# Two-room dog kennel on wheels, with see-through doors

**Who needs it, and why**
- Clinics, groomers and pet hotels board dogs in small rooms. They need one unit that houses two dogs apart, or one large dog when the rooms are joined.

**Use**
- Staff see the dogs from the aisle. Doors stay clear despite claws and disinfectant.
- Waste is cleared, and the rooms joined or parted, with the doors shut.
- All urine, including what runs down walls, ends in something that lifts out and holds 5 litres a room.
- Indoors, hard floors, washed daily. One person rolls it; it stays put when parked.

**Targets**
- Dog: up to 40 kg, which may stand wholly in one room. Floor sag at most 5 mm.
- Each room: floor at least 450 x 550 mm, 700 mm headroom.
- Doorways at least 400 x 700 mm; doors fold back 180 degrees.
- Doors latch when pushed shut, open with at most 20 N and hold 450 N from inside.
- Whatever parts the rooms holds a 200 N lean.
- Clearing waste or joining rooms takes a lift or pull of at most 40 N, not counting what is then carried away.
- Side and back walls solid to at least 300 mm above the floor; each room open to air higher up. Gaps at most 30 mm in walls, 16 mm in the floor.

**Must fit**
- Through a 900 mm doorway, endways.
- Under a 1,200 mm shelf, in a bay 1,350 mm wide, wheels turned any way.
- At most 70 kg, for two people to lift over a step.

**Making and delivery**
- 2,000 a year, by a maker of welded metal furniture. Welding is by hand in jigs; there is no press for large panels.
- Ships flat; the buyer assembles it with hand tools.

---

**What the dogs and the building ask**

A 40 kg dog weighs about 400 N, and it may stand in either room, so I size each floor for 450 N. I size each latch for 500 N against the 450 N asked. Two dogs and a 61 kg cage make 141 kg; on an uneven floor it may rock on two opposite wheels, 70 kg each. With both dogs against the same side of their rooms the weight lies up to 145 mm off the middle, and with the wheels trailing the worst way one of them carries 141 x (535 + 145)/1,006 = 95 kg. Five litres in each tray add 5 kg to that, but a dog's weight lies at least 100 mm from the wall, which takes off 8. Castors for 70 kg would be overloaded by 36%, so I take them for 100.

**Side by side, under a shelf**

Two rooms stacked at 700 mm headroom need 1,400 mm before any floor or wheel, and the shelf is at 1,200. The rooms therefore stand side by side in a body 1,100 wide and 720 deep, 1,050 high on its castors. With the brake pedals swung outward it takes about 1,195 mm of width and 830 of depth, so it fits the bay and the doorway.

A fully welded cage would be stiffest, but it cannot ship flat. I split it into welded front, rear, side and roof panels, joined by twelve M6 screws. The frames are 20 mm square S235 tube with a 1 mm wall. At 5 N m a screw pulls about 5,000/(0.2 x 6) = 4.2 kN, which would bend such a wall inward. Each screw therefore bears on a 10 x 1 mm spacer welded into the tube: 4,200/28.3 = 148 MPa. The spacer presses the mating wall onto a rivet nut set flush in the next panel.

**A divider that leaves through the front**

A divider lifted out through the roof needs about 790 mm of free height above the cage, and the shelf forbids that. Taking it out through a doorway means opening a door. Mine slides out through a 20 mm slot between two centre posts. A channel under the roof and another on the rear post guide it, with nothing on the floor but a beam.

Its frame is 20 x 15 mm tube with a 0.6 mm sheet. The lower edge is held only at its ends, so a 200 N lean gives 200 x 699/4 = 35 N m, over 292 mm³, or 120 MPa. Of the two 4 mm catches under it, the front one drops behind the front sill and locks it in; the rear one slides on the beam and must be lifted over the sill as the divider leaves. The divider weighs about 4 kg, so lifting its front over the sill takes half of that, 20 N.

**A floor that comes out through a doorway**

One floor across both rooms could come out only with the divider gone, so neither could be lifted for cleaning while the other room held a dog. Two grids, 512 x 662 mm, are tilted in through the doorways instead, and rest on short ledges on the sills. Their S355 steel wires are 3.8 mm thick at 18 mm pitch, leaving 14.2 mm gaps.

Each grid side, 15 mm square tube, carries 225 N: 225 x 647/8 = 18.2 N m over 227 mm³, or 80 MPa, with 2.2 mm of sag. The sills are 40 mm deep. With both rooms loaded, a sill held only at its ends sags about 1.2 mm; a 20 mm tube would sag over 6 mm and break the floor limit by itself.

**Leading urine to the trays**

A waste tray slides out under the front sill from each room. The lower side walls are sheet, lapped inside their frames, and the rear sheets lap over the sill like tiles. Sloping strips on all four sides of each room end over the tray's basin, which holds about 485 x 665 x 26 mm, or 8 litres.

That leaves three leaks: the panel joints, the 4 mm gap under each door, and the corners, where the strips stop 1.6 to 2.6 mm short of each other. A hemmed strip inside each door's foot therefore reaches 7 mm past the sill, and drips behind it. For the rest, two 80 ml tubes of MS polymer sealant come in the box. The buyer runs a bead down the inside of the panel joints, round the beam's end plates and across the strips' corners, lapping 5 mm on to each strip. The shop closes the upper edges of the strips with the same sealant after coating.

The trays run on ribbed wires and drop behind 4 mm catches. With 5 litres a tray weighs about 56 N. Lifting its front takes 28 N, and sliding it about 17 N at a friction of 0.3.

**Clear doors that hold a dog**

Acrylic and polycarbonate scratch under claws, so the panes are 5 mm toughened glass. Each lies on foam tape behind a welded steel lip, so a dog's push goes mostly into the lip and not into the adhesive round the edge. The lip covers 8 mm of a centred pane.

Sliding doors would cover each other's doorway, so the doors are hinged at the outer posts. The hinge axis stands 7 mm in front of the frame, which lets a door swing 217 degrees before it lands on its corner post.

An open door is also a lever. With both doors open and the divider and trays out, about 165 N on a door's edge, a small child's weight, would tip the cage over its front wheels. Two feet welded under the front therefore reach 60 mm out, between the castors and no further than these swing, 10 mm above the floor. With the wheels trailing backward they catch the cage at a lean of 4.6 degrees. Its 535 N then act 254 mm behind their tips and the door's edge lies 517 mm in front, so it takes 535 x 254/517 = 263 N to go over. One foot then bears about 590 N, which puts 110 MPa in its 8 mm toe and up to 200 in the bottom rail, against a yield of 235. Wheels turned sideways and a little forward stand only 82 mm behind the tips. The cage then leans 7 degrees before the feet land, and 535 x 232/557 = 223 N takes it over.

A sprung steel bolt crosses the 5 mm door gap and enters the keeper by 7 mm. Its bevel lets the door latch when pushed; its flat flank cannot be cammed back from inside. The spring's rate is about 0.96 N/mm, and 12.3 mm of compression at full stroke gives 12 N at the knob.

At 500 N the flank presses the keeper's 2.5 mm wall with 500/(7.9 x 2.5) = 25 MPa. The centre post, 30 x 20 mm, sees 95 N m at its keeper holes, over 477 mm³, or 200 MPa against a yield of 235. A 20 mm wide post would pass 300.

**Making 2,000 a year**

Most of the cage is sawn tube and straight wire, welded in jigs and powder coated. Open tube ends are mitred shut or closed by a neighbour. The wires cross in two layers so that they can be resistance welded. Sheets are laser cut, and folded where they need flanges, so no large press tool is needed.

The trays are vacuum formed in PP, with 12 degrees of draft and a turned-down rim. Latch bodies and keepers are injection moulded in glass-filled nylon; at 4,000 of each a year a mould is sensible. The bolt is turned and milled, and the hinge halves are cold headed.

**What is bought**

I buy the glass, tape, adhesive, sealant, door labels, screws, nuts, rivet nuts, knob inserts and castors. The sealant and labels are not in the model yet. Each castor is ordered for 100 kg at the drawn height, plate and swing, and the front pair has brakes. A 3 mm pad under each corner spreads the castor's plate over both rails.

**Order of assembly**

The shop welds and coats the panels, sets the rivet nuts, glazes the doors and fits the latches. The buyer screws the sides to the rear, then adds the beam, the roof and last the front, and tightens everything once the body is square. All this is done upside down, because the feet reach below the front panel. Castors follow; then the body is turned over and sealed, and takes the tray rack, grids, doors and keepers, trays and divider.

**Check against the brief**

- **Fit:** met; 1,050 mm high, about 1,195 wide and 830 deep with the wheels at their worst. The feet stay within that depth.
- **Mass:** met at an estimated 61 kg coated, to be weighed. My own aim was 55 kg.
- **Rooms:** met; 512 x 662 mm of floor and about 800 mm of headroom under the divider's channel.
- **Doorways:** met; 450 x 800 mm with the door square to the front, and 217 degrees of swing.
- **Floor:** to be tested. Sides, cross bars and sill together sag about 4 mm under a spread 450 N, and a dog standing along one side could use up the 5 mm. A heavy dog that jumps can leave a set in a grid. Both points stay open: deeper grid sides have to be worked out before release.
- **Latch:** 12 N to open, met. The 450 N hold is to be tested on first mouldings, because the rim of the keeper's pocket has little reserve. A push at a door's free corner must first be worked out: it bends the latch stile, which has the same holes as the centre post but is only 20 mm wide.
- **Lean on the divider:** met by sums at its free lower edge; the thin guides are to be tested.
- **Waste and divider with doors shut:** met at up to 28 N to free and draw them, but each must first be lifted 4 mm. Once clear of the cage, a tray with 5 litres weighs 56 N in the hands and the divider about 40.
- **Gaps and solid walls:** met; 25.3 mm between wall wires, 14.2 mm in the floor, sheet to 377 mm above the floor at the sides and to the top at the back, with mesh above the side sheets and on the roof.
- **All urine caught:** missed in the strict sense. What runs down the walls and doors or falls through the floor is led to the trays. But a jet straight into the 5 mm gaps beside a door, or into the divider's slot, can run out over the flat top of the sill. What closes these gaps without making the doors hard to latch or the divider hard to draw has to be worked out.
- **5 litres a room:** met, with 8.
- **Clear doors:** met by the choice of glass. Its edge cover shrinks if the pane is set off centre.
- **Daily washing:** not shown; the powder coat, zinc-plated screws and rivet nuts have to be tested with water and disinfectant, and whatever rusts must change to stainless steel.
- **Rolling and parking:** to be tested, brake grip included. On an uneven floor one castor may take 95 kg of its rated 100, too close while the cage's mass is only estimated: the cage must be weighed, or stronger castors ordered. A threshold higher than 10 mm meets the feet, and the cage must be lifted over it.
- **Flat packing and hand tools:** met; in the pack the feet lie past the lower edge of the other panels.

Two weak spots remain outside the targets. With the divider out, the beam stands 13 mm above the floor wires; a lower beam or a sloped cover is still to be designed. And about 220 N hung on the edge of an open door is estimated to tip the empty cage in spite of its feet. That hazard stays open: feet that reach further, on a rail that also bears the blow as they land, or a tie to the wall must be worked out and then tested. A label on each door is to warn against hanging on it.

I have not yet put seals for the gaps beside the doors and for the divider's slot into the model that follows. They hold up its release, because the brief wants every drop caught.

design.py (build123d, millimetres) builds the pieces and their assembly, and ends with product, the parts list, where each made piece names the folder of its shop programs. Part 1 of 2:

FILE: design.py
"""Two-room boarding kennel: welded steel panels screwed together, glass doors, divider, trays and castors."""
from math import acos, asin, atan2, cos, degrees, hypot, radians, sin, sqrt, tan

from build123d import *


# Body
WIDTH, DEPTH, HEIGHT, CASTOR_H = 1100, 720, 1050, 120
TUBE, SMALL_TUBE, CORNER = 20, 15, 2
WALL, SHEET = 1, 0.6
BODY_H = HEIGHT - CASTOR_H
BODY_Z = CASTOR_H + BODY_H / 2
INNER_W, INNER_D = WIDTH - 2 * TUBE, DEPTH - 2 * TUBE
SIDE_X, FRONT_Y = (WIDTH - TUBE) / 2, (DEPTH - TUBE) / 2
RAIL_TOP, CEILING = CASTOR_H + TUBE, HEIGHT - TUBE
SILL_TOP, SILL_H, STRUT_T = 230, 40, 5
SILL_BOTTOM, OPENING_H = SILL_TOP - SILL_H, CEILING - SILL_TOP
SLOT, MULLION = 20, 30
MULLION_X = (SLOT + MULLION) / 2
MID_RAIL_Z = 590
SHEET_LAP, BEAD_ROOM = 10, 3
FLANGE, FLANGE_ANGLE = 12, 86  # left open, so that it springs against a frame that is welded a millimetre off

# Panel screws and their rivet nuts
SCREW_INSET, ROOF_SCREW_X = 40, 490
SCREW_Z = BODY_H / 2 - SCREW_INSET
M6, M6_CLEAR, M8, M8_CLEAR, TAPPING_CLEAR = 6, 7.5, 8, 9, 4.5
M6_SEAT, M6_RIVET_L, M8_SEAT, M8_RIVET_L = 9.2, 12, 11.2, 14  # reduced-head rivet nuts: hole before coating, length as set
RIVET_HEAD, RIVET_RIM, RIVET_BULGE, RIVET_PLAIN = 0.6, 0.5, 1.2, 4
FRAME_SPACER_D, LATCH_SPACER_D, WELD_PLAY = 10, 8, 0.2  # welded in, they carry a screw's force across the tube to its mating wall

# Mesh
THICK_WIRE, THIN_WIRE = 5, 3.8
SET_DOWN = 0.04
MESH_SPAN = INNER_D - 2 * TUBE
MESH_COUNT = 22
MESH_PITCH = MESH_SPAN / MESH_COUNT
SIDE_PITCH, SIDE_COUNT = 141, 4
MESH_OUT = 3  # where the wires cross, outward of the middle of the side frame
MESH_Z = CEILING - (THICK_WIRE + (SIDE_COUNT - 1) * SIDE_PITCH) / 2
UPRIGHT_L, UPRIGHT_WELDS = CEILING - MID_RAIL_Z - TUBE / 2, 3  # every third upright is welded to the mid rail
ROOF_PITCH, ROOF_COUNT = 126, 8
ROOF_BAR_H, ROOF_PLAY = 10, 1
ROOF_W = INNER_W - 2 * ROOF_PLAY
ROOF_WIRE_Z = HEIGHT - THICK_WIRE - THIN_WIRE / 2 + SET_DOWN
ROOF_BAR_Z = ROOF_WIRE_Z - (THIN_WIRE + ROOF_BAR_H) / 2

# Catches: ramped blocks that the divider and the trays ride over going in, and are lifted over coming out
CATCH_L, CATCH_W, CATCH_H, CATCH_RAMP = 20, 6, 4, 30
DIVIDER_CATCH_Y, TRAY_CATCH_Y, LIFT_ANGLE = (-335, 295), -334, 0.4

# Divider and its guides
DIVIDER_H, DIVIDER_RAIL = 793, 20
GUIDE_L, GUIDE_H, GUIDE_T, HEM, REAR_GUIDE_L = 674, 16, 0.8, 4, 780
TONGUE_L, TONGUE_GAP = 18, 2.5  # the upper guide's legs run on under the roof rails, its web ends above their undersides
DIVIDER_L = DEPTH - TUBE - GUIDE_T
DIVIDER_Y, DIVIDER_Z = (DIVIDER_L - DEPTH) / 2, SILL_TOP + DIVIDER_H / 2
HANDLE_D, HANDLE_SPAN, HANDLE_OUT, HANDLE_R = 6, 125, 28, 9

# Floor
LEDGE, LEDGE_T, LEDGE_L, LEDGE_SPAN, LEDGE_TOP = 25, 3, 30, 440, 194  # short, so that nothing stands on them
BEAM_H, BEAM_END_W, BEAM_END_T, BEAM_SCREW_X, VENT = 30, 60, 3, 20, 3
BEAM_L, BEAM_Z = INNER_D - 2 * (RIVET_HEAD + BEAM_END_T), SILL_TOP - CATCH_H - BEAM_H / 2
GRID_W, GRID_L, GRID_X, GRID_BARS, GRID_BAR_W = 512, 662, 270, 5, 10
GRID_PITCH, GRID_COUNT = 18, 26

# Aprons on all four sides of a room lead what runs down its walls into the tray
DRIP_L, DRIP_Z, DRIP_LEG, DRIP_APRON, DRIP_FALL = 640, 192, 12, 25, 20  # along the side walls and the beam, ending clear of the ears
END_DRIP_L, END_DRIP_X, END_APRON, EAR_W, EAR_ANGLE = 524, 267, 20, 24, 30  # under the sills, with an ear in each corner

# Trays and their rack
TRAY_W, TRAY_L, TRAY_H, TRAY_X, TRAY_R = 524, 704, 28, 265.5, 30
TRAY_RIM, TRAY_SKIRT, TRAY_DRAFT, TRAY_FILLET = 10, 12, 12, 3.5
TRAY_LIP = 4  # a flat to trim on
TRAY_T, TRAY_PLAY = 1.8, 0.1
RUNNER_X, RUNNER_R, HOOK_OUT, HOOK_DROP = (150, 390), 7.5, 5.5, 17.5
TRAY_STOP_H, FENCE_H, FENCE_T, RACK_PLAY = 25, 25, 3, 2
RUNNER_RIB_H, RUNNER_RIB_T = 10, 2
RUNNER_Z = RAIL_TOP + THICK_WIRE / 2

# Doors
SIDE_GAP, TOP_GAP, LIP = 5, 4, 12
DOOR_W = (INNER_W - SLOT) / 2 - MULLION - 2 * SIDE_GAP
DOOR_H = OPENING_H - 2 * TOP_GAP
DOOR_X, DOOR_Z = (INNER_W - DOOR_W) / 2 - SIDE_GAP, (CEILING + SILL_TOP) / 2
LIGHT_W, LIGHT_H = DOOR_W - 2 * TUBE, DOOR_H - 2 * TUBE
GLASS, GLASS_PLAY, TAPE_W, TAPE_T, LIP_WALL = 5, 4, 6, 2, 0.8
PANE_W, PANE_H = LIGHT_W - 2 * GLASS_PLAY, LIGHT_H - 2 * GLASS_PLAY
STOP_W, STOP_T, STOP_L = 15, 2, 500
DOOR_DRIP_L, DOOR_DRIP_UP, DOOR_DRIP_APRON = DOOR_W - 2 * CORNER, 5, 6  # inside the door's foot, reaching past the sill but swinging over it
HINGE_D, HINGE_OUT, HINGE_SPAN, PIN_BARREL, SOCKET_BARREL, HINGE_ROUND = 10, 7, 660, 20, 35, 2
HINGE_BORE, HINGE_PLAY, PIN_L, BORE_L = 7, 0.3, 16, 17
LEAF_L, LEAF_W, LEAF_T = 18, 15, 2
LEAF_X = (SIDE_GAP - LEAF_T) / 2
LEAF_Y = sqrt((HINGE_D / 2) ** 2 - (LEAF_X - LEAF_T / 2) ** 2) + LEAF_W / 2
HINGE_X, HINGE_Y = (INNER_W - SIDE_GAP) / 2, -DEPTH / 2 - HINGE_OUT
POST_CORNER = (WIDTH / 2 - CORNER - HINGE_X, HINGE_OUT + CORNER)  # the open door lands on it from top to bottom, clear of the screws
DOOR_SWING = 180 + int(2 * degrees(atan2(POST_CORNER[1], POST_CORNER[0]) - asin(CORNER / hypot(*POST_CORNER))))

# Latch: x along the bolt toward the keeper, z out of the door
LATCH_W, LATCH_L, LATCH_H, LATCH_PITCH, RIDGE_R, LATCH_ROUND = 30, 70, 23, 22, 25, 4.5
LATCH_WALL, LATCH_DRAFT, RIB_T, RIB_Y = 2.5, 1, 1.5, 10
BOSS_D, BOSS_Y, BOSS_HOLE, BOSS_DEPTH, LATCH_BOSS_X, KEEPER_BOSS_X = 8.5, 20, 3.6, 14, 2, -4
BOLT_Z, THROW, STROKE, BOLT_PLAY = 12, 12, 9, 0.4
BOLT_D, BOLT_FLAT, HEAD_L, NOSE_LAND, BEVEL = 12, 4.5, 20, 1, 35
COLLAR_D, STEM_D, SPIGOT_L, THREAD_L, RELIEF_D, RELIEF_L, BOLT_CHAMFER = 8.5, 6.8, 4, 11.5, 4.7, 3, 0.7
POCKET_W, POCKET_PLAY = 16, 1.2
SPRING_D, SPRING_WIRE, SPRING_COILS, SPRING_FREE = 11.5, 0.9, 5, 22.5
KNOB_D, KNOB_NECK, KNOB_NECK_L, KNOB_L, KNOB_RIM = 20, 12, 6, 24, 4
INSERT_D, INSERT_L = 7, 12
LEAN = tan(radians(LATCH_DRAFT))
KNOB_SEAT = -LATCH_W / 2 + (BOLT_Z - KNOB_NECK / 2) * LEAN
SPRING_SEAT = -LATCH_W / 2 + LATCH_WALL + (BOLT_Z + SPRING_D / 2) * LEAN
COLLAR_SEAT = -LATCH_W / 2 + LATCH_WALL + (BOLT_Z + COLLAR_D / 2) * LEAN
NOSE_X = LATCH_W / 2 + THROW
SPRING_L = NOSE_X - HEAD_L - SPRING_SEAT

# Castors: the wheel trails toward -y
CASTOR_PLATE, CASTOR_HOLES, PLATE_HOLE, PLATE_T, PLATE_R = (93, 64), (74, 45), 8.5, 3, 9  # standard top plate, holes for M8 at 74 x 45
CASTOR_X, CASTOR_Y = SIDE_X - CASTOR_HOLES[0] / 2, FRONT_Y - CASTOR_HOLES[1] / 2
PAD, PAD_T, PAD_CROP, PAD_R = (120, 110), 3, 70, 4  # bridges the corner, so that the rails back the wheel however it trails
SPACER_D, SPACER_WALL, SPACER_HOLE, SPACER_L = 12, 1.5, 12.5, TUBE - WALL  # keeps a castor screw from crushing its rail
PLATE_TOP = CASTOR_H - PAD_T
WHEEL_D, WHEEL_W, HUB_D, HUB_W, HUB_GROOVES, GROOVE_DEPTH = 90, 32, 70, 30, ((56, 46), (30, 22)), 4
NUT_AF, NUT_H, NUT_FLANGE, NUT_FLANGE_T = 13, 8, 17.9, 1.2  # DIN 6923 M8
AXLE, AXLE_D, AXLE_NUT, AXLE_NUT_H, EYE_D = (-32, WHEEL_D / 2), 8, 13, 5, 22
BEAD, CASTOR_PLAY = 2, 0.2  # the bead keys the tread to the hub
RACE_D, RACE_TOP, CROWN_Z, FORK_W, FORK_T, CHEEK, CHEEK_AT = 58, 109, 101, 44, 2.5, (54, 30), (-8, 87)
PEDAL_W, PEDAL_T, PEDAL_REACH, PEDAL_PIVOT, PEDAL_PIN, PEDAL_LUG = 38, 4, 92, (-38, 96), 4, (20, 12)
SHOE, SHOE_D, GRIP_RIBS, GRIP_PITCH, GRIP_H = (-55, 92), 6, 4, 7, 1.2
CASTORS = [(-1, -1, 5), (1, -1, 12), (-1, 1, -22), (1, 1, 0)]

# Feet: they catch a cage that tips forward, and keep clear of the castors and within their swing
FOOT_X, FOOT_CLEAR, TOE_OUT, TOE_W, TOE_T, TOE_R = 370, 10, 60, 30, 8, 5
LEG_L = CASTOR_H - FOOT_CLEAR - TOE_T

STANDING, HANGING = [(Align.CENTER, Align.CENTER, z) for z in (Align.MIN, Align.MAX)]


def spaced(count, pitch):
    return [(i - (count - 1) / 2) * pitch for i in range(count)]


def both(x, *rest):
    return [(-x, *rest), (x, *rest)]


# Tubes lie along x. A hole is (x, y, the face it is drilled from, its size in the near wall, in the far wall, its countersink if any).
INSIDE, OUTSIDE, EDGE, RIM = (0, 0, -1), (0, 0, 1), (0, 1, 0), (0, -1, 0)  # EDGE looks into the tube's own frame, RIM out of it
FOR_SCREW, FOR_SPACER = (FRAME_SPACER_D + WELD_PLAY, M6_CLEAR), (SPACER_HOLE, M8_CLEAR)  # the larger hole takes the spacer
FOR_LATCH = (LATCH_SPACER_D + WELD_PLAY, TAPPING_CLEAR)
FOR_RIVET_NUT, FOR_CORNER_NUT = (M6_SEAT, M6_SEAT, M6_SEAT + 2 * RIVET_RIM), (M8_SEAT, 0, M8_SEAT + 2 * RIVET_RIM)
CORNER_POST = dict(length=BODY_H, mitred=True, holes=both(SCREW_Z, 0, OUTSIDE, *FOR_SCREW))
TOP_RAIL = dict(length=WIDTH, mitred=True, holes=both(ROOF_SCREW_X, 0, OUTSIDE, *FOR_SCREW))
BOTTOM_RAIL = dict(length=WIDTH, mitred=True, holes=both(SIDE_X - CASTOR_HOLES[0], 0, EDGE, *FOR_SPACER) + both(SIDE_X, 0, RIM, *FOR_CORNER_NUT))
SILL = dict(length=INNER_W, w=SILL_H, holes=both(BEAM_SCREW_X, BEAM_Z - SILL_BOTTOM - SILL_H / 2, INSIDE, M6_SEAT, 0))
CENTRE_POST = dict(length=OPENING_H, w=MULLION, holes=both(BOSS_Y, -KEEPER_BOSS_X, INSIDE, *FOR_LATCH))
REAR_POST = dict(length=OPENING_H)
SIDE_POST = dict(length=BODY_H, mitred=True, holes=both(SCREW_Z, 0, RIM, *FOR_RIVET_NUT))
END_RAIL = dict(length=INNER_D, mitred=True)
FOOT_RAIL = dict(length=INNER_D, mitred=True, holes=both(FRONT_Y - CASTOR_HOLES[1], 0, EDGE, *FOR_SPACER))
MID_RAIL = dict(length=MESH_SPAN)
ROOF_RAIL = dict(length=ROOF_W, mitred=True, holes=both(ROOF_SCREW_X, 0, RIM, *FOR_RIVET_NUT))
ROOF_BAR = dict(length=MESH_SPAN, h=ROOF_BAR_H)
BEAM = dict(length=BEAM_L, h=BEAM_H, holes=[(0, 0, INSIDE, VENT, 0)])
GRID_END = dict(length=GRID_W, w=SMALL_TUBE, h=SMALL_TUBE, mitred=True)
GRID_SIDE = dict(length=GRID_L, w=SMALL_TUBE, h=SMALL_TUBE, mitred=True)
GRID_BAR = dict(length=GRID_W - 2 * SMALL_TUBE, w=GRID_BAR_W, h=SMALL_TUBE)
DIVIDER_EDGE = dict(length=DIVIDER_L, w=DIVIDER_RAIL, h=SMALL_TUBE, mitred=True)
DIVIDER_STILE = dict(length=DIVIDER_H, w=DIVIDER_RAIL, h=SMALL_TUBE, mitred=True)
DOOR_RAIL = dict(length=DOOR_W, mitred=True)
HINGE_STILE = dict(length=DOOR_H, mitred=True)
LATCH_STILE = dict(HINGE_STILE, holes=both(BOSS_Y, (LATCH_W - TUBE) / 2 - LATCH_BOSS_X, INSIDE, *FOR_LATCH))
SHORT_LIP = dict(length=LIGHT_W, w=LIP, h=LIP, wall=LIP_WALL, mitred=True)
LONG_LIP = dict(SHORT_LIP, length=LIGHT_H)

# Flat sheets lie on z = 0 and lap their frames all round
SIDE_SHEET = (MESH_SPAN + 2 * SHEET_LAP, MID_RAIL_Z - RAIL_TOP - TUBE / 2 + 2 * SHEET_LAP)
DIVIDER_SHEET = (DIVIDER_L - 2 * (DIVIDER_RAIL - SHEET_LAP), DIVIDER_H - 2 * (DIVIDER_RAIL - SHEET_LAP))

# Folded sheets: a fold is (angle, inner radius, straight leg)
BAY = ((INNER_W - TUBE) / 2, OPENING_H)  # the opening that a rear sheet fills
REAR_FLAT = [side / 2 - 2 * SHEET * sin(radians(FLANGE_ANGLE)) - FLANGE * cos(radians(FLANGE_ANGLE)) for side in BAY]
REAR_FOLD = (FLANGE_ANGLE, SHEET, FLANGE)
GUIDE_FLAT = SLOT / 2 - GUIDE_T
GUIDE_FOLDS = [(90, GUIDE_T, GUIDE_H - 3.5 * GUIDE_T), (-180, GUIDE_T / 2, HEM)]
DRIP_FOLD, END_DRIP_FOLD = (90 - DRIP_FALL, SHEET, DRIP_APRON), (-DRIP_FALL, SHEET, DRIP_LEG)
DOOR_DRIP_FOLDS = [(90 - DRIP_FALL, SHEET, DOOR_DRIP_APRON), (-180, SHEET / 2, HEM)]  # hemmed, as paws reach it
CREASE = [(END_DRIP_L / 2, -CORNER), (END_DRIP_L / 2 - EAR_W, -END_APRON)]

# Centre lines (x, z), and the corner pad's outline and holes (x, y, d) about the swivel
HANDLE_PATH = [(-HANDLE_SPAN / 2, 0), (-HANDLE_SPAN / 2, HANDLE_OUT), (HANDLE_SPAN / 2, HANDLE_OUT), (HANDLE_SPAN / 2, 0)]
RUNNER_PATH = [(-DEPTH / 2 - HOOK_OUT, -HOOK_DROP), (-DEPTH / 2 - HOOK_OUT, 0),
               ((TRAY_L + THICK_WIRE) / 2, 0), ((TRAY_L + THICK_WIRE) / 2, TRAY_STOP_H)]
PAD_X, PAD_Y = WIDTH / 2 - CASTOR_X, DEPTH / 2 - CASTOR_Y
PAD_OUTLINE = [(PAD_X, PAD_Y), (PAD_X - PAD[0], PAD_Y), (PAD_X - PAD[0], PAD_Y - PAD[1] + PAD_CROP),
               (PAD_X - PAD[0] + PAD_CROP, PAD_Y - PAD[1]), (PAD_X, PAD_Y - PAD[1])]
PAD_HOLES = [(x * CASTOR_HOLES[0] / 2, y * CASTOR_HOLES[1] / 2, M8_CLEAR) for x in (-1, 1) for y in (-1, 1)]


def mitre(length, w):
    for side in (-1, 1):
        yield Plane(origin=(side * (length - w) / 2, 0, 0), z_dir=(-side, -1, 0))


def tube(length, w=TUBE, h=TUBE, wall=WALL, mitred=False, holes=()):
    with BuildPart() as part:
        with BuildSketch(Plane.YZ):
            RectangleRounded(w, h, CORNER)
            RectangleRounded(w - 2 * wall, h - 2 * wall, CORNER - wall, mode=Mode.SUBTRACT)
        extrude(amount=length / 2, both=True)
        for cut in mitre(length, w) if mitred else ():
            split(bisect_by=cut)
        for x, y, face, near, far, *sink in holes:
            with Locations(Plane((x, y, 0), z_dir=face).offset((w if face in (EDGE, RIM) else h) / 2)):
                Hole(near / 2, 2 * wall)
                if sink:
                    CounterSinkHole(near / 2, sink[0] / 2, 2 * wall, counter_sink_angle=90)
                if far:
                    Hole(far / 2)
    return part.part


def sheet(length, width):
    with BuildPart() as part:
        Box(length, width, SHEET, align=STANDING)
    return part.part


def folded(plane, length, t, start, end, *folds):
    """Sheet of one section: flat on z = 0 from start to end, then folded."""
    with BuildPart() as part:
        with BuildSketch(plane):
            with BuildLine():
                line = Line((start, t / 2), (end, t / 2))
                for angle, radius, leg in folds:
                    bend = JernArc(line @ 1, line % 1, radius + t / 2, angle)
                    line = Line(bend @ 1, bend @ 1 + (bend % 1) * leg)
            trace(line_width=t)
        extrude(amount=length / 2, both=True)
    return part.part


def bar(length, w, h):
    with BuildPart() as part:
        Box(length, w, h)
    return part.part


def wire(length, d):
    with BuildPart() as part:
        with BuildSketch(Plane.YZ.offset(-length / 2)):
            Circle(d / 2)
        extrude(amount=length)
    return part.part


def bent_wire(path, d, radius):
    with BuildPart() as part:
        with BuildLine(Plane.XZ) as line:
            FilletPolyline(*path, radius=radius)
        with BuildSketch(Plane.XY.offset(path[0][1])):
            with Locations((path[0][0], 0)):
                Circle(d / 2)
        sweep(path=line.wire())
    return part.part


def channel(length, tongue=0):
    """A divider guide as wide inside as the slot: web on z = 0, legs up, edges hemmed."""
    half = folded(Plane.YZ, length, GUIDE_T, 0, GUIDE_FLAT, *GUIDE_FOLDS)
    with BuildPart() as part:
        add(half)
        mirror(about=Plane.XZ)
        if tongue:
            with Locations(*both(length / 2, 0)):
                Box(2 * tongue, 2 * SLOT, 2 * TONGUE_GAP, mode=Mode.SUBTRACT)
    return part.part


def border(width, height, rim, t):
    with BuildPart() as part:
        with BuildSketch():
            Rectangle(width, height)
            Rectangle(width - 2 * rim, height - 2 * rim, mode=Mode.SUBTRACT)
        extrude(amount=t / 2, both=True)
    return part.part


def make_corner_post(): return tube(**CORNER_POST)
def make_top_rail(): return tube(**TOP_RAIL)
def make_bottom_rail(): return tube(**BOTTOM_RAIL)
def make_sill(): return tube(**SILL)
def make_centre_post(): return tube(**CENTRE_POST)
def make_rear_post(): return tube(**REAR_POST)
def make_leg(): return tube(LEG_L)
def make_side_post(): return tube(**SIDE_POST)
def make_end_rail(): return tube(**END_RAIL)
def make_foot_rail(): return tube(**FOOT_RAIL)
def make_mid_rail(): return tube(**MID_RAIL)
def make_roof_rail(): return tube(**ROOF_RAIL)
def make_roof_bar(): return tube(**ROOF_BAR)
def make_beam(): return tube(**BEAM)
def make_grid_end(): return tube(**GRID_END)
def make_grid_side(): return tube(**GRID_SIDE)
def make_grid_bar(): return tube(**GRID_BAR)
def make_divider_edge(): return tube(**DIVIDER_EDGE)

def make_divider_stile(): return tube(**DIVIDER_STILE)
def make_door_rail(): return tube(**DOOR_RAIL)
def make_hinge_stile(): return tube(**HINGE_STILE)
def make_latch_stile(): return tube(**LATCH_STILE)
def make_short_lip(): return tube(**SHORT_LIP)
def make_long_lip(): return tube(**LONG_LIP)
def make_side_sheet(): return sheet(*SIDE_SHEET)
def make_divider_sheet(): return sheet(*DIVIDER_SHEET)
def make_strut(): return bar(SILL_BOTTOM - RAIL_TOP, STRUT_T, TUBE)
def make_door_stop(): return bar(STOP_L, STOP_W, STOP_T)
def make_hinge_leaf(): return bar(LEAF_L, LEAF_W, LEAF_T)
def make_tray_guide(): return bar(INNER_D - 2 * RACK_PLAY, FENCE_T, FENCE_H)
def make_runner_rib(): return bar(INNER_D - 2 * (RACK_PLAY + THICK_WIRE + 1), RUNNER_RIB_T, RUNNER_RIB_H)
def make_cross_wire(): return wire(MESH_SPAN, THICK_WIRE)
def make_upright_wire(): return wire(UPRIGHT_L, THIN_WIRE)
def make_roof_wire(): return wire(ROOF_W - 2 * TUBE, THIN_WIRE)
def make_floor_wire(): return wire(GRID_L - 2 * CORNER, THIN_WIRE)
def make_rack_tie(): return wire(INNER_W - 2 * RACK_PLAY, THICK_WIRE)
def make_runner(): return bent_wire(RUNNER_PATH, THICK_WIRE, RUNNER_R)
def make_handle(): return bent_wire(HANDLE_PATH, HANDLE_D, HANDLE_R)
def make_guide(): return channel(GUIDE_L, TONGUE_L)
def make_rear_guide(): return channel(REAR_GUIDE_L)
def make_drip_strip(): return folded(Plane.YZ, DRIP_L, SHEET, -DRIP_LEG, 0, DRIP_FOLD)
def make_door_drip_strip(): return folded(Plane.YZ, DOOR_DRIP_L, SHEET, -DRIP_LEG, 0, *DOOR_DRIP_FOLDS)


def make_toe():
    """Closes the leg's mouth and reaches out in front of the cage."""
    with BuildPart() as part:
        with BuildSketch():
            RectangleRounded(TOE_W, TOE_OUT + TUBE, TOE_R)
        extrude(amount=TOE_T / 2, both=True)
    return part.part


def make_rear_sheet():
    """A pan: three flanges lie inside its bay, and its foot laps over the sill like a tile."""
    side = folded(Plane.XZ, BAY[1] - 2 * BEAD_ROOM, SHEET, 0, REAR_FLAT[0], REAR_FOLD)
    top = folded(Plane.YZ, BAY[0] - 2 * BEAD_ROOM, SHEET, -BAY[1] / 2 - SHEET_LAP, REAR_FLAT[1], REAR_FOLD)
    with BuildPart() as part:
        add(side)
        mirror(about=Plane.YZ)
        add(top)
    return part.part

def make_end_drip_strip():
    """Its apron lies on z = 0; the ears turn the flow in from the room's corners."""
    strip = folded(Plane.YZ, END_DRIP_L, SHEET, -END_APRON, 0, END_DRIP_FOLD)
    start, along = Vector(CREASE[0]), Vector(CREASE[1]) - Vector(CREASE[0])
    crease, hinge = Plane(start, z_dir=Vector(0, 0, 1).cross(along)), Axis(start + (0, 0, 2 * SHEET), along)
    ear = strip.split(crease)
    with BuildPart() as part:
        add(strip)
        split(bisect_by=crease, keep=Keep.BOTTOM)
        revolve(ear.faces().filter_by(crease), hinge, EAR_ANGLE)
        add(ear.rotate(hinge, EAR_ANGLE))
        split(bisect_by=Plane.YZ)
        mirror(about=Plane.YZ)
    return part.part


def make_ledge():
    """Angle that carries a corner of a floor grid; its heel lies on the x axis."""
    with BuildPart() as part:
        with BuildSketch(Plane.YZ):
            Rectangle(LEDGE, LEDGE_T, align=Align.MIN)
            Rectangle(LEDGE_T, LEDGE, align=Align.MIN)
        extrude(amount=LEDGE_L / 2, both=True)
    return part.part


def make_beam_end():
    """Welded all round over the beam's mouth, and screwed to a sill."""
    with BuildPart() as part:
        Box(BEAM_END_W, BEAM_H, BEAM_END_T)
        with Locations(*both(BEAM_SCREW_X, 0)):
            Hole(M6_CLEAR / 2)
    return part.part


def make_catch():
    """Welded on by its face at z = 0; square at x = 0, ramped at the other end."""
    with BuildPart() as part:
        with BuildSketch(Plane.XZ):
            Polygon((0, 0), (CATCH_L, 0), (CATCH_L - CATCH_H / tan(radians(CATCH_RAMP)), CATCH_H), (0, CATCH_H), align=None)
        extrude(amount=CATCH_W / 2, both=True)
    return part.part


def make_corner_pad():
    """It is turned over for the other hand."""
    with BuildPart() as part:
        with BuildSketch() as outline:
            Polygon(*PAD_OUTLINE, align=None)
            fillet(outline.vertices(), PAD_R)
            for x, y, d in PAD_HOLES:
                with Locations((x, y)):
                    Circle(d / 2, mode=Mode.SUBTRACT)
        extrude(amount=PAD_T / 2, both=True)
    return part.part


def tray_line():
    """The middle of the tray's skin (x, z), from the flat floor over the rim to the trimmed lip."""
    slope, low, top = tan(radians(TRAY_DRAFT)), TRAY_T / 2, TRAY_H - TRAY_T / 2
    foot = TRAY_W / 2 - TRAY_LIP
    outer = foot - TRAY_SKIRT * slope
    inner = outer - TRAY_RIM
    return [(TRAY_W / 2 - TRAY_R + TRAY_LIP, low), (inner - (top - low) * slope, low), (inner, top), (outer, top),
            (foot, top - TRAY_SKIRT), (TRAY_W / 2, top - TRAY_SKIRT)]


def make_tray():
    points = tray_line()
    floor_inset = TRAY_W / 2 - points[0][0]
    with BuildPart() as part:
        with BuildSketch() as floor:
            RectangleRounded(TRAY_W - 2 * floor_inset, TRAY_L - 2 * floor_inset, TRAY_R - floor_inset)
        extrude(amount=TRAY_T)
        with BuildSketch(Plane.XZ):
            with BuildLine():
                FilletPolyline(*points, radius=TRAY_FILLET)
            trace(line_width=TRAY_T)
        sweep(path=floor.sketch.wire())
    return part.part


def make_hinge_pin():
    """Lower half of the barrel hinge; its shoulder at z = 0 carries the door."""
    with BuildPart() as part:
        Cylinder(HINGE_D / 2, PIN_BARREL, align=HANGING)
        fillet(part.edges().sort_by(Axis.Z)[0], HINGE_ROUND)
        Cylinder((HINGE_BORE - HINGE_PLAY) / 2, PIN_L, align=STANDING)
        chamfer(part.edges().sort_by(Axis.Z)[-1], HINGE_ROUND / 2)
    return part.part


def make_hinge_socket():
    with BuildPart() as part:
        Cylinder(HINGE_D / 2, SOCKET_BARREL, align=STANDING)
        fillet(part.edges().sort_by(Axis.Z)[-1], HINGE_ROUND)
        Hole(HINGE_BORE / 2, BORE_L)
    return part.part


def latch_block(inset=0):
    """The gabled block of latch body and keeper, with a round ridge; inset by a wall, it is their hollow."""
    peak = LATCH_H - RIDGE_R + (RIDGE_R - inset) / cos(radians(LATCH_PITCH))
    with BuildPart() as part:
        with BuildSketch():
            Rectangle(LATCH_W - 2 * inset, LATCH_L - 2 * inset)
        extrude(amount=LATCH_H + 1, taper=LATCH_DRAFT)
        with BuildSketch(Plane.YZ) as gable:
            Polygon((0, peak), *both(peak / tan(radians(LATCH_PITCH)), 0), align=None)
            fillet(gable.vertices().sort_by(Axis.Y)[-1], RIDGE_R - inset)
        extrude(amount=LATCH_W, both=True, mode=Mode.INTERSECT)
        ridge = part.faces().filter_by(GeomType.CYLINDER).edges().filter_by(GeomType.LINE)
        fillet([e for e in part.edges() if e.center().Z > 1 and e not in ridge], LATCH_ROUND - inset)
    return part.part


def latch_shell(boss_x):
    """Open toward the door, with two screw bosses and two ribs."""
    block, hollow = latch_block(), latch_block(LATCH_WALL)
    with BuildPart() as part:
        with BuildSketch(Plane.XY.offset(LATCH_H)):
            with Locations(*[(0, y) for y in (-RIB_Y, RIB_Y)]):
                Rectangle(LATCH_W, RIB_T + LATCH_H * LEAN)
        extrude(amount=-LATCH_H, taper=LATCH_DRAFT / 2)
        with Locations(*[(boss_x, y) for y in (-BOSS_Y, BOSS_Y)]):
            Cone(BOSS_D / 2, BOSS_D / 2 + LATCH_H * LEAN, LATCH_H, align=STANDING)
            Cone(BOSS_HOLE / 2, BOSS_HOLE / 2 - BOSS_DEPTH * LEAN, BOSS_DEPTH, align=STANDING, mode=Mode.SUBTRACT)
        add(hollow, mode=Mode.INTERSECT)
        add(block - hollow)
    return part.part


def bolt_way(side):
    """The D-shaped way of the bolt's head (side 1), which keeps it from turning, or the round one of its stem (-1)."""
    with BuildPart() as part:
        with BuildSketch(Plane.YZ.offset(side * (LATCH_W / 2 - 2 * LATCH_WALL))):
            with Locations((0, BOLT_Z)):
                Circle(((BOLT_D if side > 0 else STEM_D) + BOLT_PLAY) / 2)
        extrude(amount=side * LATCH_W)
        if side > 0:
            split(bisect_by=Plane.XY.offset(BOLT_Z + BOLT_FLAT + BOLT_PLAY / 2), keep=Keep.BOTTOM)
    return part.part


def make_latch_body():
    shell, ways = latch_shell(LATCH_BOSS_X), [bolt_way(1), bolt_way(-1)]
    with BuildPart() as part:
        add(shell)
        add(ways, mode=Mode.SUBTRACT)
    return part.part


def make_keeper():
    """Its pocket, in the wall at -x, is open toward the post."""
    shell = latch_shell(KEEPER_BOSS_X)
    with BuildPart() as part:
        add(shell)
        with BuildSketch():
            with Locations((-LATCH_W / 2, 0)):
                Rectangle(4 * LATCH_WALL, POCKET_W)
        extrude(amount=BOLT_Z + BOLT_FLAT + POCKET_PLAY, taper=LATCH_DRAFT, mode=Mode.SUBTRACT)
    return part.part


# The bolt's steps (x, d) from the threaded end, and its nose (x, z): flat flank, land, bevel
SHOULDER_X = KNOB_SEAT - SPIGOT_L
BOLT_END = SHOULDER_X - THREAD_L
BOLT_STEPS = [(BOLT_END, M6 - 2 * BOLT_CHAMFER), (BOLT_END + BOLT_CHAMFER, M6), (SHOULDER_X - RELIEF_L, M6),
              (SHOULDER_X - RELIEF_L, RELIEF_D), (SHOULDER_X, RELIEF_D), (SHOULDER_X, STEM_D), (COLLAR_SEAT + STROKE, STEM_D),
              (COLLAR_SEAT + STROKE, COLLAR_D), (NOSE_X - HEAD_L, COLLAR_D), (NOSE_X - HEAD_L, BOLT_D), (NOSE_X, BOLT_D)]
NOSE = [(NOSE_X, BOLT_FLAT), (NOSE_X, BOLT_FLAT - NOSE_LAND), (NOSE_X - BOLT_D * tan(radians(BEVEL)), BOLT_FLAT - NOSE_LAND - BOLT_D)]


def make_latch_bolt():
    with BuildPart() as part:
        with BuildSketch():
            Polygon((BOLT_END, 0), *[(x, d / 2) for x, d in BOLT_STEPS], (NOSE_X, 0), align=None)
        revolve(axis=Axis.X)
        with BuildSketch(Plane.XZ):
            Polygon((BOLT_END - 1, BOLT_FLAT), *NOSE, (BOLT_END - 1, NOSE[-1][1]), align=None)
        extrude(amount=BOLT_D, both=True, mode=Mode.INTERSECT)
    return part.part


def make_knob():
    """Its neck stands on z = 0 and takes the bolt's stem; a moulded-in brass insert lies beyond."""
    with BuildPart() as part:
        with BuildSketch(Plane.XZ):
            with BuildLine():
                rim, face = (KNOB_D / 2, KNOB_L - KNOB_RIM), (KNOB_D / 2 - KNOB_RIM, KNOB_L)
                Polyline(face, (0, KNOB_L), (0, 0), (KNOB_NECK / 2, 0), (KNOB_NECK / 2 + KNOB_NECK_L * LEAN, KNOB_NECK_L), rim)
                RadiusArc(face, rim, KNOB_RIM)
            make_face()
        revolve(axis=Axis.Z)
        Hole(INSERT_D / 2, SPIGOT_L + INSERT_L)
    return part.part


def ring(outer, inner, length):
    with BuildPart() as part:
        with BuildSketch():
            Circle(outer / 2)
            Circle(inner / 2, mode=Mode.SUBTRACT)
        extrude(amount=length)
    return part.part


def make_spacer(): return ring(SPACER_D, SPACER_D - 2 * SPACER_WALL, -SPACER_L)
def make_frame_spacer(): return ring(FRAME_SPACER_D, FRAME_SPACER_D - 2 * WALL, SPACER_L)
def make_latch_spacer(): return ring(LATCH_SPACER_D, LATCH_SPACER_D - 2 * SPACER_WALL, -SPACER_L)
def make_latch_spring(): return ring(SPRING_D, SPRING_D - 2 * SPRING_WIRE, SPRING_L)


# Bought parts
def make_insert(): return ring(INSERT_D, M6, -INSERT_L)
def make_pane(): return bar(PANE_W, PANE_H, GLASS)
def make_glazing_tape(): return border(PANE_W, PANE_H, TAPE_W, TAPE_T)
def make_glazing_seal(): return border(LIGHT_W, LIGHT_H, GLASS_PLAY, GLASS)


def rivet_nut(d, seat, length, sunk=False):
    """As set in a tube's wall, whose outside is z = 0. A sunk head lies flush, so that the mating piece bears on head and wall alike."""
    with BuildPart() as part:
        if sunk:
            Cone(seat / 2, seat / 2 + RIVET_RIM, RIVET_RIM, align=HANGING)
        else:
            Cylinder(seat / 2 + RIVET_RIM, RIVET_HEAD, align=STANDING)
        Cylinder(seat / 2, length, align=HANGING)
        with Locations((0, 0, -WALL)):
            Cylinder(seat / 2 + RIVET_BULGE, RIVET_BULGE, align=HANGING)
        with Locations((0, 0, RIVET_HEAD)):
            CounterBoreHole(d / 2, d / 2 + RIVET_RIM, RIVET_HEAD + RIVET_PLAIN)
    return part.part


def screw(d, length, head_d, head_h):
    with BuildPart() as part:
        Cylinder(head_d / 2, head_h, align=STANDING)
        fillet(part.edges().sort_by(Axis.Z)[-1], 0.8 * head_h)
        with BuildSketch(Plane.XY.offset(head_h)):
            RegularPolygon(d / 3, 6, major_radius=False)
        extrude(amount=-head_h / 2, mode=Mode.SUBTRACT)
        Cylinder(d / 2, length, align=HANGING)
    return part.part


def make_rivet_nut(): return rivet_nut(M6, M6_SEAT, M6_RIVET_L)
def make_frame_nut(): return rivet_nut(M6, M6_SEAT, M6_RIVET_L, sunk=True)
def make_corner_nut(): return rivet_nut(M8, M8_SEAT, M8_RIVET_L, sunk=True)
def make_frame_screw(): return screw(M6, 40, 10.5, 3.3)
def make_beam_screw(): return screw(M6, 16, 10.5, 3.3)
def make_castor_screw(): return screw(M8, 35, 14, 4.4)
def make_pad_screw(): return screw(M8, 16, 14, 4.4)
def make_corner_screw(): return screw(M8, 20, 14, 4.4)
def make_tapping_screw(): return screw(4.2, 32, 8, 3.5)


def make_castor_nut():
    with BuildPart() as part:
        with BuildSketch():
            RegularPolygon(NUT_AF / 2, 6, major_radius=False)
        extrude(amount=NUT_H)
        Cylinder(NUT_FLANGE / 2, NUT_FLANGE_T, align=STANDING)
        Hole(M8 / 2)
    return part.part


def make_castor_plate():
    with BuildPart() as part:
        with BuildSketch(Plane.XY.offset(PLATE_TOP)):
            RectangleRounded(*CASTOR_PLATE, PLATE_R)
            with GridLocations(*CASTOR_HOLES, 2, 2):
                Circle(PLATE_HOLE / 2, mode=Mode.SUBTRACT)
        extrude(amount=-PLATE_T)
        with BuildSketch(Plane.XY.offset(RACE_TOP)):
            Circle(RACE_D / 2 - PLATE_T)
        extrude(amount=PLATE_TOP - RACE_TOP)
    return part.part


def make_fork(braked=False):
    with BuildPart() as part:
        with BuildSketch(Plane.XY.offset(CROWN_Z)):
            Circle(RACE_D / 2)
        extrude(amount=RACE_TOP - CROWN_Z)
        fillet(part.edges().sort_by(Axis.Z)[-1], FORK_T)
        with BuildSketch(Plane.YZ):
            with Locations(AXLE):
                Circle(EYE_D / 2)
            with Locations(CHEEK_AT):
                RectangleRounded(*CHEEK, FORK_T)
            make_hull()
            if braked:
                with Locations(PEDAL_PIVOT):
                    RectangleRounded(*PEDAL_LUG, FORK_T)
        extrude(amount=FORK_W / 2, both=True)
        with Locations((0, 0, CROWN_Z)):
            Box(FORK_W - 2 * FORK_T, 2 * WHEEL_D, CROWN_Z, align=HANGING, mode=Mode.SUBTRACT)
        with BuildSketch(Plane.YZ):
            for centre, d in [(AXLE, AXLE_D)] + [(PEDAL_PIVOT, PEDAL_PIN)] * braked:
                with Locations(centre):
                    Circle(d / 2)
        extrude(amount=FORK_W / 2 + 1, both=True)
        with BuildSketch(Plane.YZ.offset(FORK_W / 2), Plane.YZ.offset(-FORK_W / 2 - AXLE_NUT_H)):
            with Locations(AXLE):
                RegularPolygon(AXLE_NUT / 2, 6, major_radius=False)
        extrude(amount=AXLE_NUT_H)
    return part.part


def make_braked_fork(): return make_fork(braked=True)


def make_pedal():
    with BuildPart() as part:
        with BuildSketch(Plane.YZ):
            with Locations(PEDAL_PIVOT):
                Circle(PEDAL_PIN)
            with Locations(SHOE):
                Circle(SHOE_D / 2)
            Polygon(PEDAL_PIVOT, (PEDAL_PIVOT[0], CROWN_Z), (-PEDAL_REACH, CROWN_Z), (-PEDAL_REACH, CROWN_Z - PEDAL_T), SHOE, align=None)
            with Locations(*[(PEDAL_T - PEDAL_REACH + i * GRIP_PITCH, CROWN_Z) for i in range(GRIP_RIBS)]):
                Circle(GRIP_H)
            with Locations(PEDAL_PIVOT):
                Circle((PEDAL_PIN + CASTOR_PLAY) / 2, mode=Mode.SUBTRACT)
        extrude(amount=PEDAL_W / 2, both=True)
    return part.part


def make_hub():
    with BuildPart() as part:
        Cylinder(HUB_D / 2, HUB_W)
        Cylinder(HUB_D / 2 + BEAD, WHEEL_W / 2)
        with BuildSketch(Plane.XY.offset(HUB_W / 2 - GROOVE_DEPTH), Plane.XY.offset(-HUB_W / 2)):
            for outer, inner in HUB_GROOVES:
                Circle(outer / 2)
                Circle(inner / 2, mode=Mode.SUBTRACT)
        extrude(amount=GROOVE_DEPTH, mode=Mode.SUBTRACT)
        Cylinder(AXLE_D, FORK_W - 2 * (FORK_T + CASTOR_PLAY))
        Hole((AXLE_D + CASTOR_PLAY) / 2)
    return part.part

def make_tread():
    with BuildPart() as part:
        with BuildSketch(Plane.XZ):
            with Locations((HUB_D / 2, 0)):
                Ellipse((WHEEL_D - HUB_D) / 2, WHEEL_W / 2)
            split(bisect_by=Plane.YZ.offset(HUB_D / 2))
        revolve(axis=Axis.Z)
        Cylinder(HUB_D / 2 + BEAD, WHEEL_W / 2, mode=Mode.SUBTRACT)
    return part.part


def pedal_swing():
    """How far the pedal turns until its shoe lies on the tread."""
    arm, axle = [(y - PEDAL_PIVOT[0], z - PEDAL_PIVOT[1]) for y, z in (SHOE, AXLE)]
    a, b, c = hypot(*arm), hypot(*axle), (WHEEL_D + SHOE_D) / 2
    return degrees(atan2(axle[1], axle[0]) - atan2(arm[1], arm[0]) - acos((a * a + b * b - c * c) / (2 * a * b)))


def around(panel, size, width, *angles):
    """Places of a frame's members, size apart over their outsides: 0 bottom, 180 top, 90 right, 270 left."""
    return [panel * Rot(0, 0, angle) * Pos(0, -(size - width) / 2) for angle in angles]


def names(piece, *numbers):
    return [f"{piece}-{n}" for n in numbers]


def batch(piece, count, k=0, skip=0):
    """The k-th lot of count copies."""
    return names(piece, *range(skip + k * count + 1, skip + (k + 1) * count + 1))


def joined(these, those, how="weld"):
    return [[a, b, how] for a in these for b in those]


def paired(these, those, how="weld"):
    return [[a, b, how] for a, b in zip(these, those)]


def put(way, travel, *lots):
    return [{"put": lot, "from": list(way), "travel": travel} for lot in lots]


if __name__ == "__main__":
    SIDES, ACROSS, UPRIGHT, FLIP = (-1, 1), Rot(0, 0, 90), Rot(0, 90, 0), Rot(180, 0, 0)
    # Each panel lies in its own xy plane, with z toward the outside of the cage
    front, rear = walls = [Location(Plane((0, s * FRONT_Y, BODY_Z), (-s, 0, 0), (0, s, 0))) for s in SIDES]
    sides = [Location(Plane((s * SIDE_X, 0, BODY_Z), (0, s, 0), (s, 0, 0))) for s in SIDES]
    roof = Pos(0, 0, HEIGHT - TUBE / 2)
    grids = [Pos(s * GRID_X, 0, LEDGE_TOP + SMALL_TUBE / 2) for s in SIDES]
    divider = Location(Plane((0, DIVIDER_Y, DIVIDER_Z), (0, 1, 0), (1, 0, 0)))
    doors = [Location(Plane((s * DOOR_X, -FRONT_Y, DOOR_Z), (-s, 0, 0), (0, -1, 0))) for s in SIDES]
    panes = [door * Pos(0, 0, (GLASS - TUBE) / 2) for door in doors]
    lips = [door * Pos(0, 0, GLASS + TAPE_T + (LIP - TUBE) / 2) for door in doors]
    latches = [door * Pos((DOOR_W - LATCH_W) / 2, 0, TUBE / 2) for door in doors]
    bolts = [latch * Pos(0, 0, BOLT_Z) for latch in latches]
    keepers = [door * Pos(DOOR_X - MULLION_X, 0, TUBE / 2) for door in doors]
    hinges = [Pos(s * HINGE_X, HINGE_Y, DOOR_Z + z - (SOCKET_BARREL - PIN_BARREL) / 2) for s in SIDES for z in spaced(2, HINGE_SPAN)]
    plates = [Pos(x * CASTOR_X, y * CASTOR_Y) for x, y, _ in CASTORS]
    forks = [plate * Rot(0, 0, turn) for plate, (_, _, turn) in zip(plates, CASTORS)]
    wheels = [fork * Pos(0, *AXLE) * UPRIGHT for fork in forks]
    pads = [plate * Location(Plane((0, 0, CASTOR_H - PAD_T / 2), (x, 0, 0), (0, 0, x * y))) for plate, (x, y, _) in zip(plates, CASTORS)]
    inner_bolts, end_bolts, side_bolts, corner_bolts = [[plate * Pos(x * u, y * v) for plate, (x, y, _) in zip(plates, CASTORS)] for u, v, _ in PAD_HOLES]
    rail_bolts = [Pos(0, 0, RAIL_TOP) * p for p in end_bolts + side_bolts]
    under_plate = Pos(0, 0, PLATE_TOP - PLATE_T) * FLIP
    ties = [(x * SIDE_X, BODY_Z + z * SCREW_Z) for x in SIDES for z in SIDES] + both(ROOF_SCREW_X, HEIGHT - TUBE / 2)
    panel_nuts = [Pos(x, s * INNER_D / 2, z) * Rot(-s * 90, 0, 0) for x, z in ties for s in SIDES]
    beam_nuts = [Pos(x * BEAM_SCREW_X, s * INNER_D / 2, BEAM_Z) * Rot(s * 90, 0, 0) for s in SIDES for x in SIDES]
    latch_screws = [block * Pos(x, s * BOSS_Y, -TUBE) * FLIP for blocks, x in ((latches, LATCH_BOSS_X), (keepers, KEEPER_BOSS_X)) for block in blocks for s in SIDES]
    runner_xs = [s * x for s in SIDES for x in RUNNER_X]
    eave = Pos(0, INNER_D / 2 + CORNER, SILL_BOTTOM - 2 * SHEET) * Rot(DRIP_FALL, 0, 0) * Pos(0, 0, SHEET)
    drips = [(s * (INNER_W / 2 - SHEET), -s) for s in SIDES] + [(s * TUBE / 2, s) for s in SIDES]  # wall, and the way to its tray

    def at_height(panel, z, x=0, out=0):
        return panel * Pos(x, z - BODY_Z, out)

    def copies(piece, places):
        return [place * piece for place in places]

    assembly = Compound(children=[
        *copies(make_corner_post(), [p for w in walls for p in around(w, WIDTH, TUBE, 270, 90)]),  # Corner post
        *copies(make_top_rail(), [p for w in walls for p in around(w, BODY_H, TUBE, 180)]),  # Top rail
        *copies(make_bottom_rail(), [p for w in walls for p in around(w, BODY_H, TUBE, 0)]),  # Bottom rail
        *copies(make_sill(), [at_height(w, SILL_TOP - SILL_H / 2) for w in walls]),  # Sill
        at_height(front, (RAIL_TOP + SILL_BOTTOM) / 2) * ACROSS * make_strut(),  # Strut-1
        *copies(make_leg(), [at_height(front, CASTOR_H - LEG_L / 2, s * FOOT_X) * ACROSS for s in SIDES]),  # Leg
        *copies(make_toe(), [Pos(s * FOOT_X, -FRONT_Y - TOE_OUT / 2, FOOT_CLEAR + TOE_T / 2) for s in SIDES]),  # Toe
        *copies(make_centre_post(), [k * Pos(0, 0, -TUBE / 2) * ACROSS for k in keepers]),  # Centre post
        *copies(make_door_stop(), [at_height(front, DOOR_Z, s * (MULLION_X + (MULLION + SIDE_GAP) / 2), -(TUBE + STOP_T) / 2) * ACROSS for s in SIDES]),  # Door stop
        *copies(make_hinge_pin(), hinges),  # Hinge pin
        *copies(make_hinge_leaf(), [h * Pos(half * s * LEAF_X, LEAF_Y, -half * PIN_BARREL / 2) * UPRIGHT for half in (1, -1) for h, s in zip(hinges, (-1, -1, 1, 1))]),  # Hinge leaf
        *copies(make_ledge(), [Rot(0, 0, a) * Pos(s * GRID_X + x, -INNER_D / 2, LEDGE_TOP - LEDGE_T) for a in (0, 180) for s in SIDES for x in spaced(2, LEDGE_SPAN)]),  # Ledge
        *copies(make_end_drip_strip(), [Rot(0, 0, a) * Pos(s * END_DRIP_X, 0) * eave for a in (180, 0) for s in SIDES]),  # End drip strip
        at_height(rear, DOOR_Z) * ACROSS * make_rear_post(),  # Rear post-1
        *copies(make_rear_sheet(), [at_height(rear, DOOR_Z, s * (TUBE + BAY[0]) / 2, -TUBE / 2 - SHEET) for s in SIDES]),  # Rear sheet
        at_height(rear, SILL_TOP + BEAD_ROOM + REAR_GUIDE_L / 2, 0, -TUBE / 2) * ACROSS * FLIP * make_rear_guide(),  # Rear guide-1
        *copies(make_side_post(), [p for s in sides for p in around(s, INNER_D, TUBE, 270, 90)]),  # Side post
        *copies(make_end_rail(), [p for s in sides for p in around(s, BODY_H, TUBE, 180)] + around(roof * FLIP, ROOF_W, TUBE, 270, 90)),  # End rail
        *copies(make_foot_rail(), [p for s in sides for p in around(s, BODY_H, TUBE, 0)]),  # Foot rail
        *copies(make_mid_rail(), [at_height(s, MID_RAIL_Z) for s in sides]),  # Mid rail
        *copies(make_side_sheet(), [at_height(s, (RAIL_TOP + MID_RAIL_Z - TUBE / 2) / 2, 0, -TUBE / 2 - SHEET) for s in sides]),  # Side sheet
        *copies(make_upright_wire(), [at_height(s, CEILING - UPRIGHT_L / 2, x, MESH_OUT - THIN_WIRE / 2) * ACROSS * FLIP for s in sides for x in spaced(MESH_COUNT, MESH_PITCH)]),  # Upright wire
        *copies(make_cross_wire(), [at_height(s, MESH_Z + z, 0, MESH_OUT + THICK_WIRE / 2 - SET_DOWN) for s in sides for z in spaced(SIDE_COUNT, SIDE_PITCH)]
                + [Pos(x, 0, HEIGHT - THICK_WIRE / 2) * ACROSS for x in spaced(ROOF_COUNT, ROOF_PITCH)]),  # Cross wire
        *copies(make_roof_rail(), around(roof, INNER_D, TUBE, 0, 180)),  # Roof rail
        Pos(0, 0, ROOF_BAR_Z) * ACROSS * make_roof_bar(),  # Roof bar-1
        *copies(make_roof_wire(), [Pos(0, y, ROOF_WIRE_Z) for y in spaced(MESH_COUNT, MESH_PITCH)]),  # Roof wire
        Pos(0, 0, ROOF_BAR_Z - ROOF_BAR_H / 2) * ACROSS * FLIP * make_guide(),  # Guide-1
        *copies(make_rivet_nut(), beam_nuts),  # Rivet nut
        *copies(make_frame_nut(), panel_nuts),  # Frame nut
        *copies(make_frame_spacer(), [p * Pos(0, 0, WALL) for p in panel_nuts]),  # Frame spacer
        *copies(make_frame_screw(), [p * Pos(0, 0, TUBE) for p in panel_nuts]),  # Frame screw
        Pos(0, 0, BEAM_Z) * ACROSS * make_beam(),  # Beam-1
        *copies(make_beam_end(), [Pos(0, s * (BEAM_L + BEAM_END_T) / 2, BEAM_Z) * Rot(90, 0, 0) for s in SIDES]),  # Beam end
        *copies(make_beam_screw(), [p * Pos(0, 0, RIVET_HEAD + BEAM_END_T) for p in beam_nuts]),  # Beam screw
        *copies(make_drip_strip(), [Location(Plane((x, 0, DRIP_Z), (0, -s, 0), (s, 0, 0))) for x, s in drips]),  # Drip strip
        *copies(make_grid_end(), [p for g in grids for p in around(g, GRID_L, SMALL_TUBE, 0, 180)]),  # Grid end
        *copies(make_grid_side(), [p for g in grids for p in around(g, GRID_W, SMALL_TUBE, 270, 90)]),  # Grid side
        *copies(make_grid_bar(), [g * Pos(0, y) for g in grids for y in spaced(GRID_BARS, (GRID_L - SMALL_TUBE) / (GRID_BARS + 1))]),  # Grid bar
        *copies(make_floor_wire(), [g * Pos(x, 0, (SMALL_TUBE + THIN_WIRE) / 2) * ACROSS for g in grids for x in spaced(GRID_COUNT, GRID_PITCH)]),  # Floor wire
        *copies(make_runner(), [Pos(x, 0, RUNNER_Z) * ACROSS for x in runner_xs]),  # Runner
        *copies(make_runner_rib(), [Pos(x, 0, RAIL_TOP - RUNNER_RIB_H / 2) * ACROSS for x in runner_xs]),  # Runner rib
        *copies(make_catch(), [Pos(x, TRAY_CATCH_Y, RAIL_TOP + THICK_WIRE) * Rot(0, 0, -90) for x in runner_xs]
                + [Pos(0, y, SILL_TOP) * ACROSS * FLIP for y in DIVIDER_CATCH_Y]),  # Catch
        *copies(make_rack_tie(), [Pos(0, s * ((INNER_D - THICK_WIRE) / 2 - RACK_PLAY), RUNNER_Z - THICK_WIRE + SET_DOWN) for s in SIDES]),  # Rack tie
        Pos(0, 0, RAIL_TOP + FENCE_H / 2) * ACROSS * make_tray_guide(),  # Tray guide-1
        *copies(make_tray(), [Pos(s * TRAY_X, -TRAY_PLAY, RAIL_TOP + THICK_WIRE) for s in SIDES]),  # Tray
        *copies(make_divider_edge(), around(divider, DIVIDER_H, DIVIDER_RAIL, 0, 180)),  # Divider edge
        *copies(make_divider_stile(), around(divider, DIVIDER_L, DIVIDER_RAIL, 270, 90)),  # Divider stile
        divider * Pos(0, 0, SMALL_TUBE / 2) * make_divider_sheet(),  # Divider sheet-1
        at_height(front, DOOR_Z, 0, TUBE / 2) * ACROSS * make_handle(),  # Handle-1
        *copies(make_door_rail(), [p for d in doors for p in around(d, DOOR_H, TUBE, 0, 180)]),  # Door rail
        *copies(make_hinge_stile(), [p for d in doors for p in around(d, DOOR_W, TUBE, 270)]),  # Hinge stile
        *copies(make_latch_stile(), [p for d in doors for p in around(d, DOOR_W, TUBE, 90)]),  # Latch stile
        *copies(make_short_lip(), [p for d in lips for p in around(d, LIGHT_H, LIP, 0, 180)]),  # Short lip
        *copies(make_long_lip(), [p for d in lips for p in around(d, LIGHT_W, LIP, 270, 90)]),  # Long lip
        *copies(make_hinge_socket(), hinges),  # Hinge socket
        *copies(make_door_drip_strip(), [Location(Plane((s * DOOR_X, -INNER_D / 2, SILL_TOP + TOP_GAP + DOOR_DRIP_UP), (1, 0, 0), (0, 1, 0))) for s in SIDES]),  # Door drip strip
        *copies(make_pane(), panes),  # Pane
        *copies(make_glazing_tape(), [p * Pos(0, 0, (GLASS + TAPE_T) / 2) for p in panes]),  # Glazing tape
        *copies(make_glazing_seal(), panes),  # Glazing seal
        *copies(make_latch_spacer(), latch_screws),  # Latch spacer
        *copies(make_tapping_screw(), latch_screws),  # Tapping screw
        *copies(make_latch_body(), latches),  # Latch body
        *copies(make_latch_bolt(), bolts),  # Latch bolt
        *copies(make_latch_spring(), [b * Pos(SPRING_SEAT, 0) * UPRIGHT for b in bolts]),  # Latch spring
        *copies(make_knob(), [b * Pos(KNOB_SEAT, 0) * Rot(0, -90, 0) for b in bolts]),  # Knob
        *copies(make_insert(), [b * Pos(SHOULDER_X, 0) * UPRIGHT for b in bolts]),  # Knob insert
        *copies(make_keeper(), keepers),  # Keeper
        *copies(make_corner_pad(), pads),  # Corner pad
        *copies(make_castor_plate(), plates),  # Castor plate
        *copies(make_braked_fork(), forks[:2]),  # Braked fork
        *copies(make_fork(), forks[2:]),  # Fork
        *copies(make_pedal(), forks[:2]),  # Pedal

        *copies(make_hub(), wheels),  # Hub
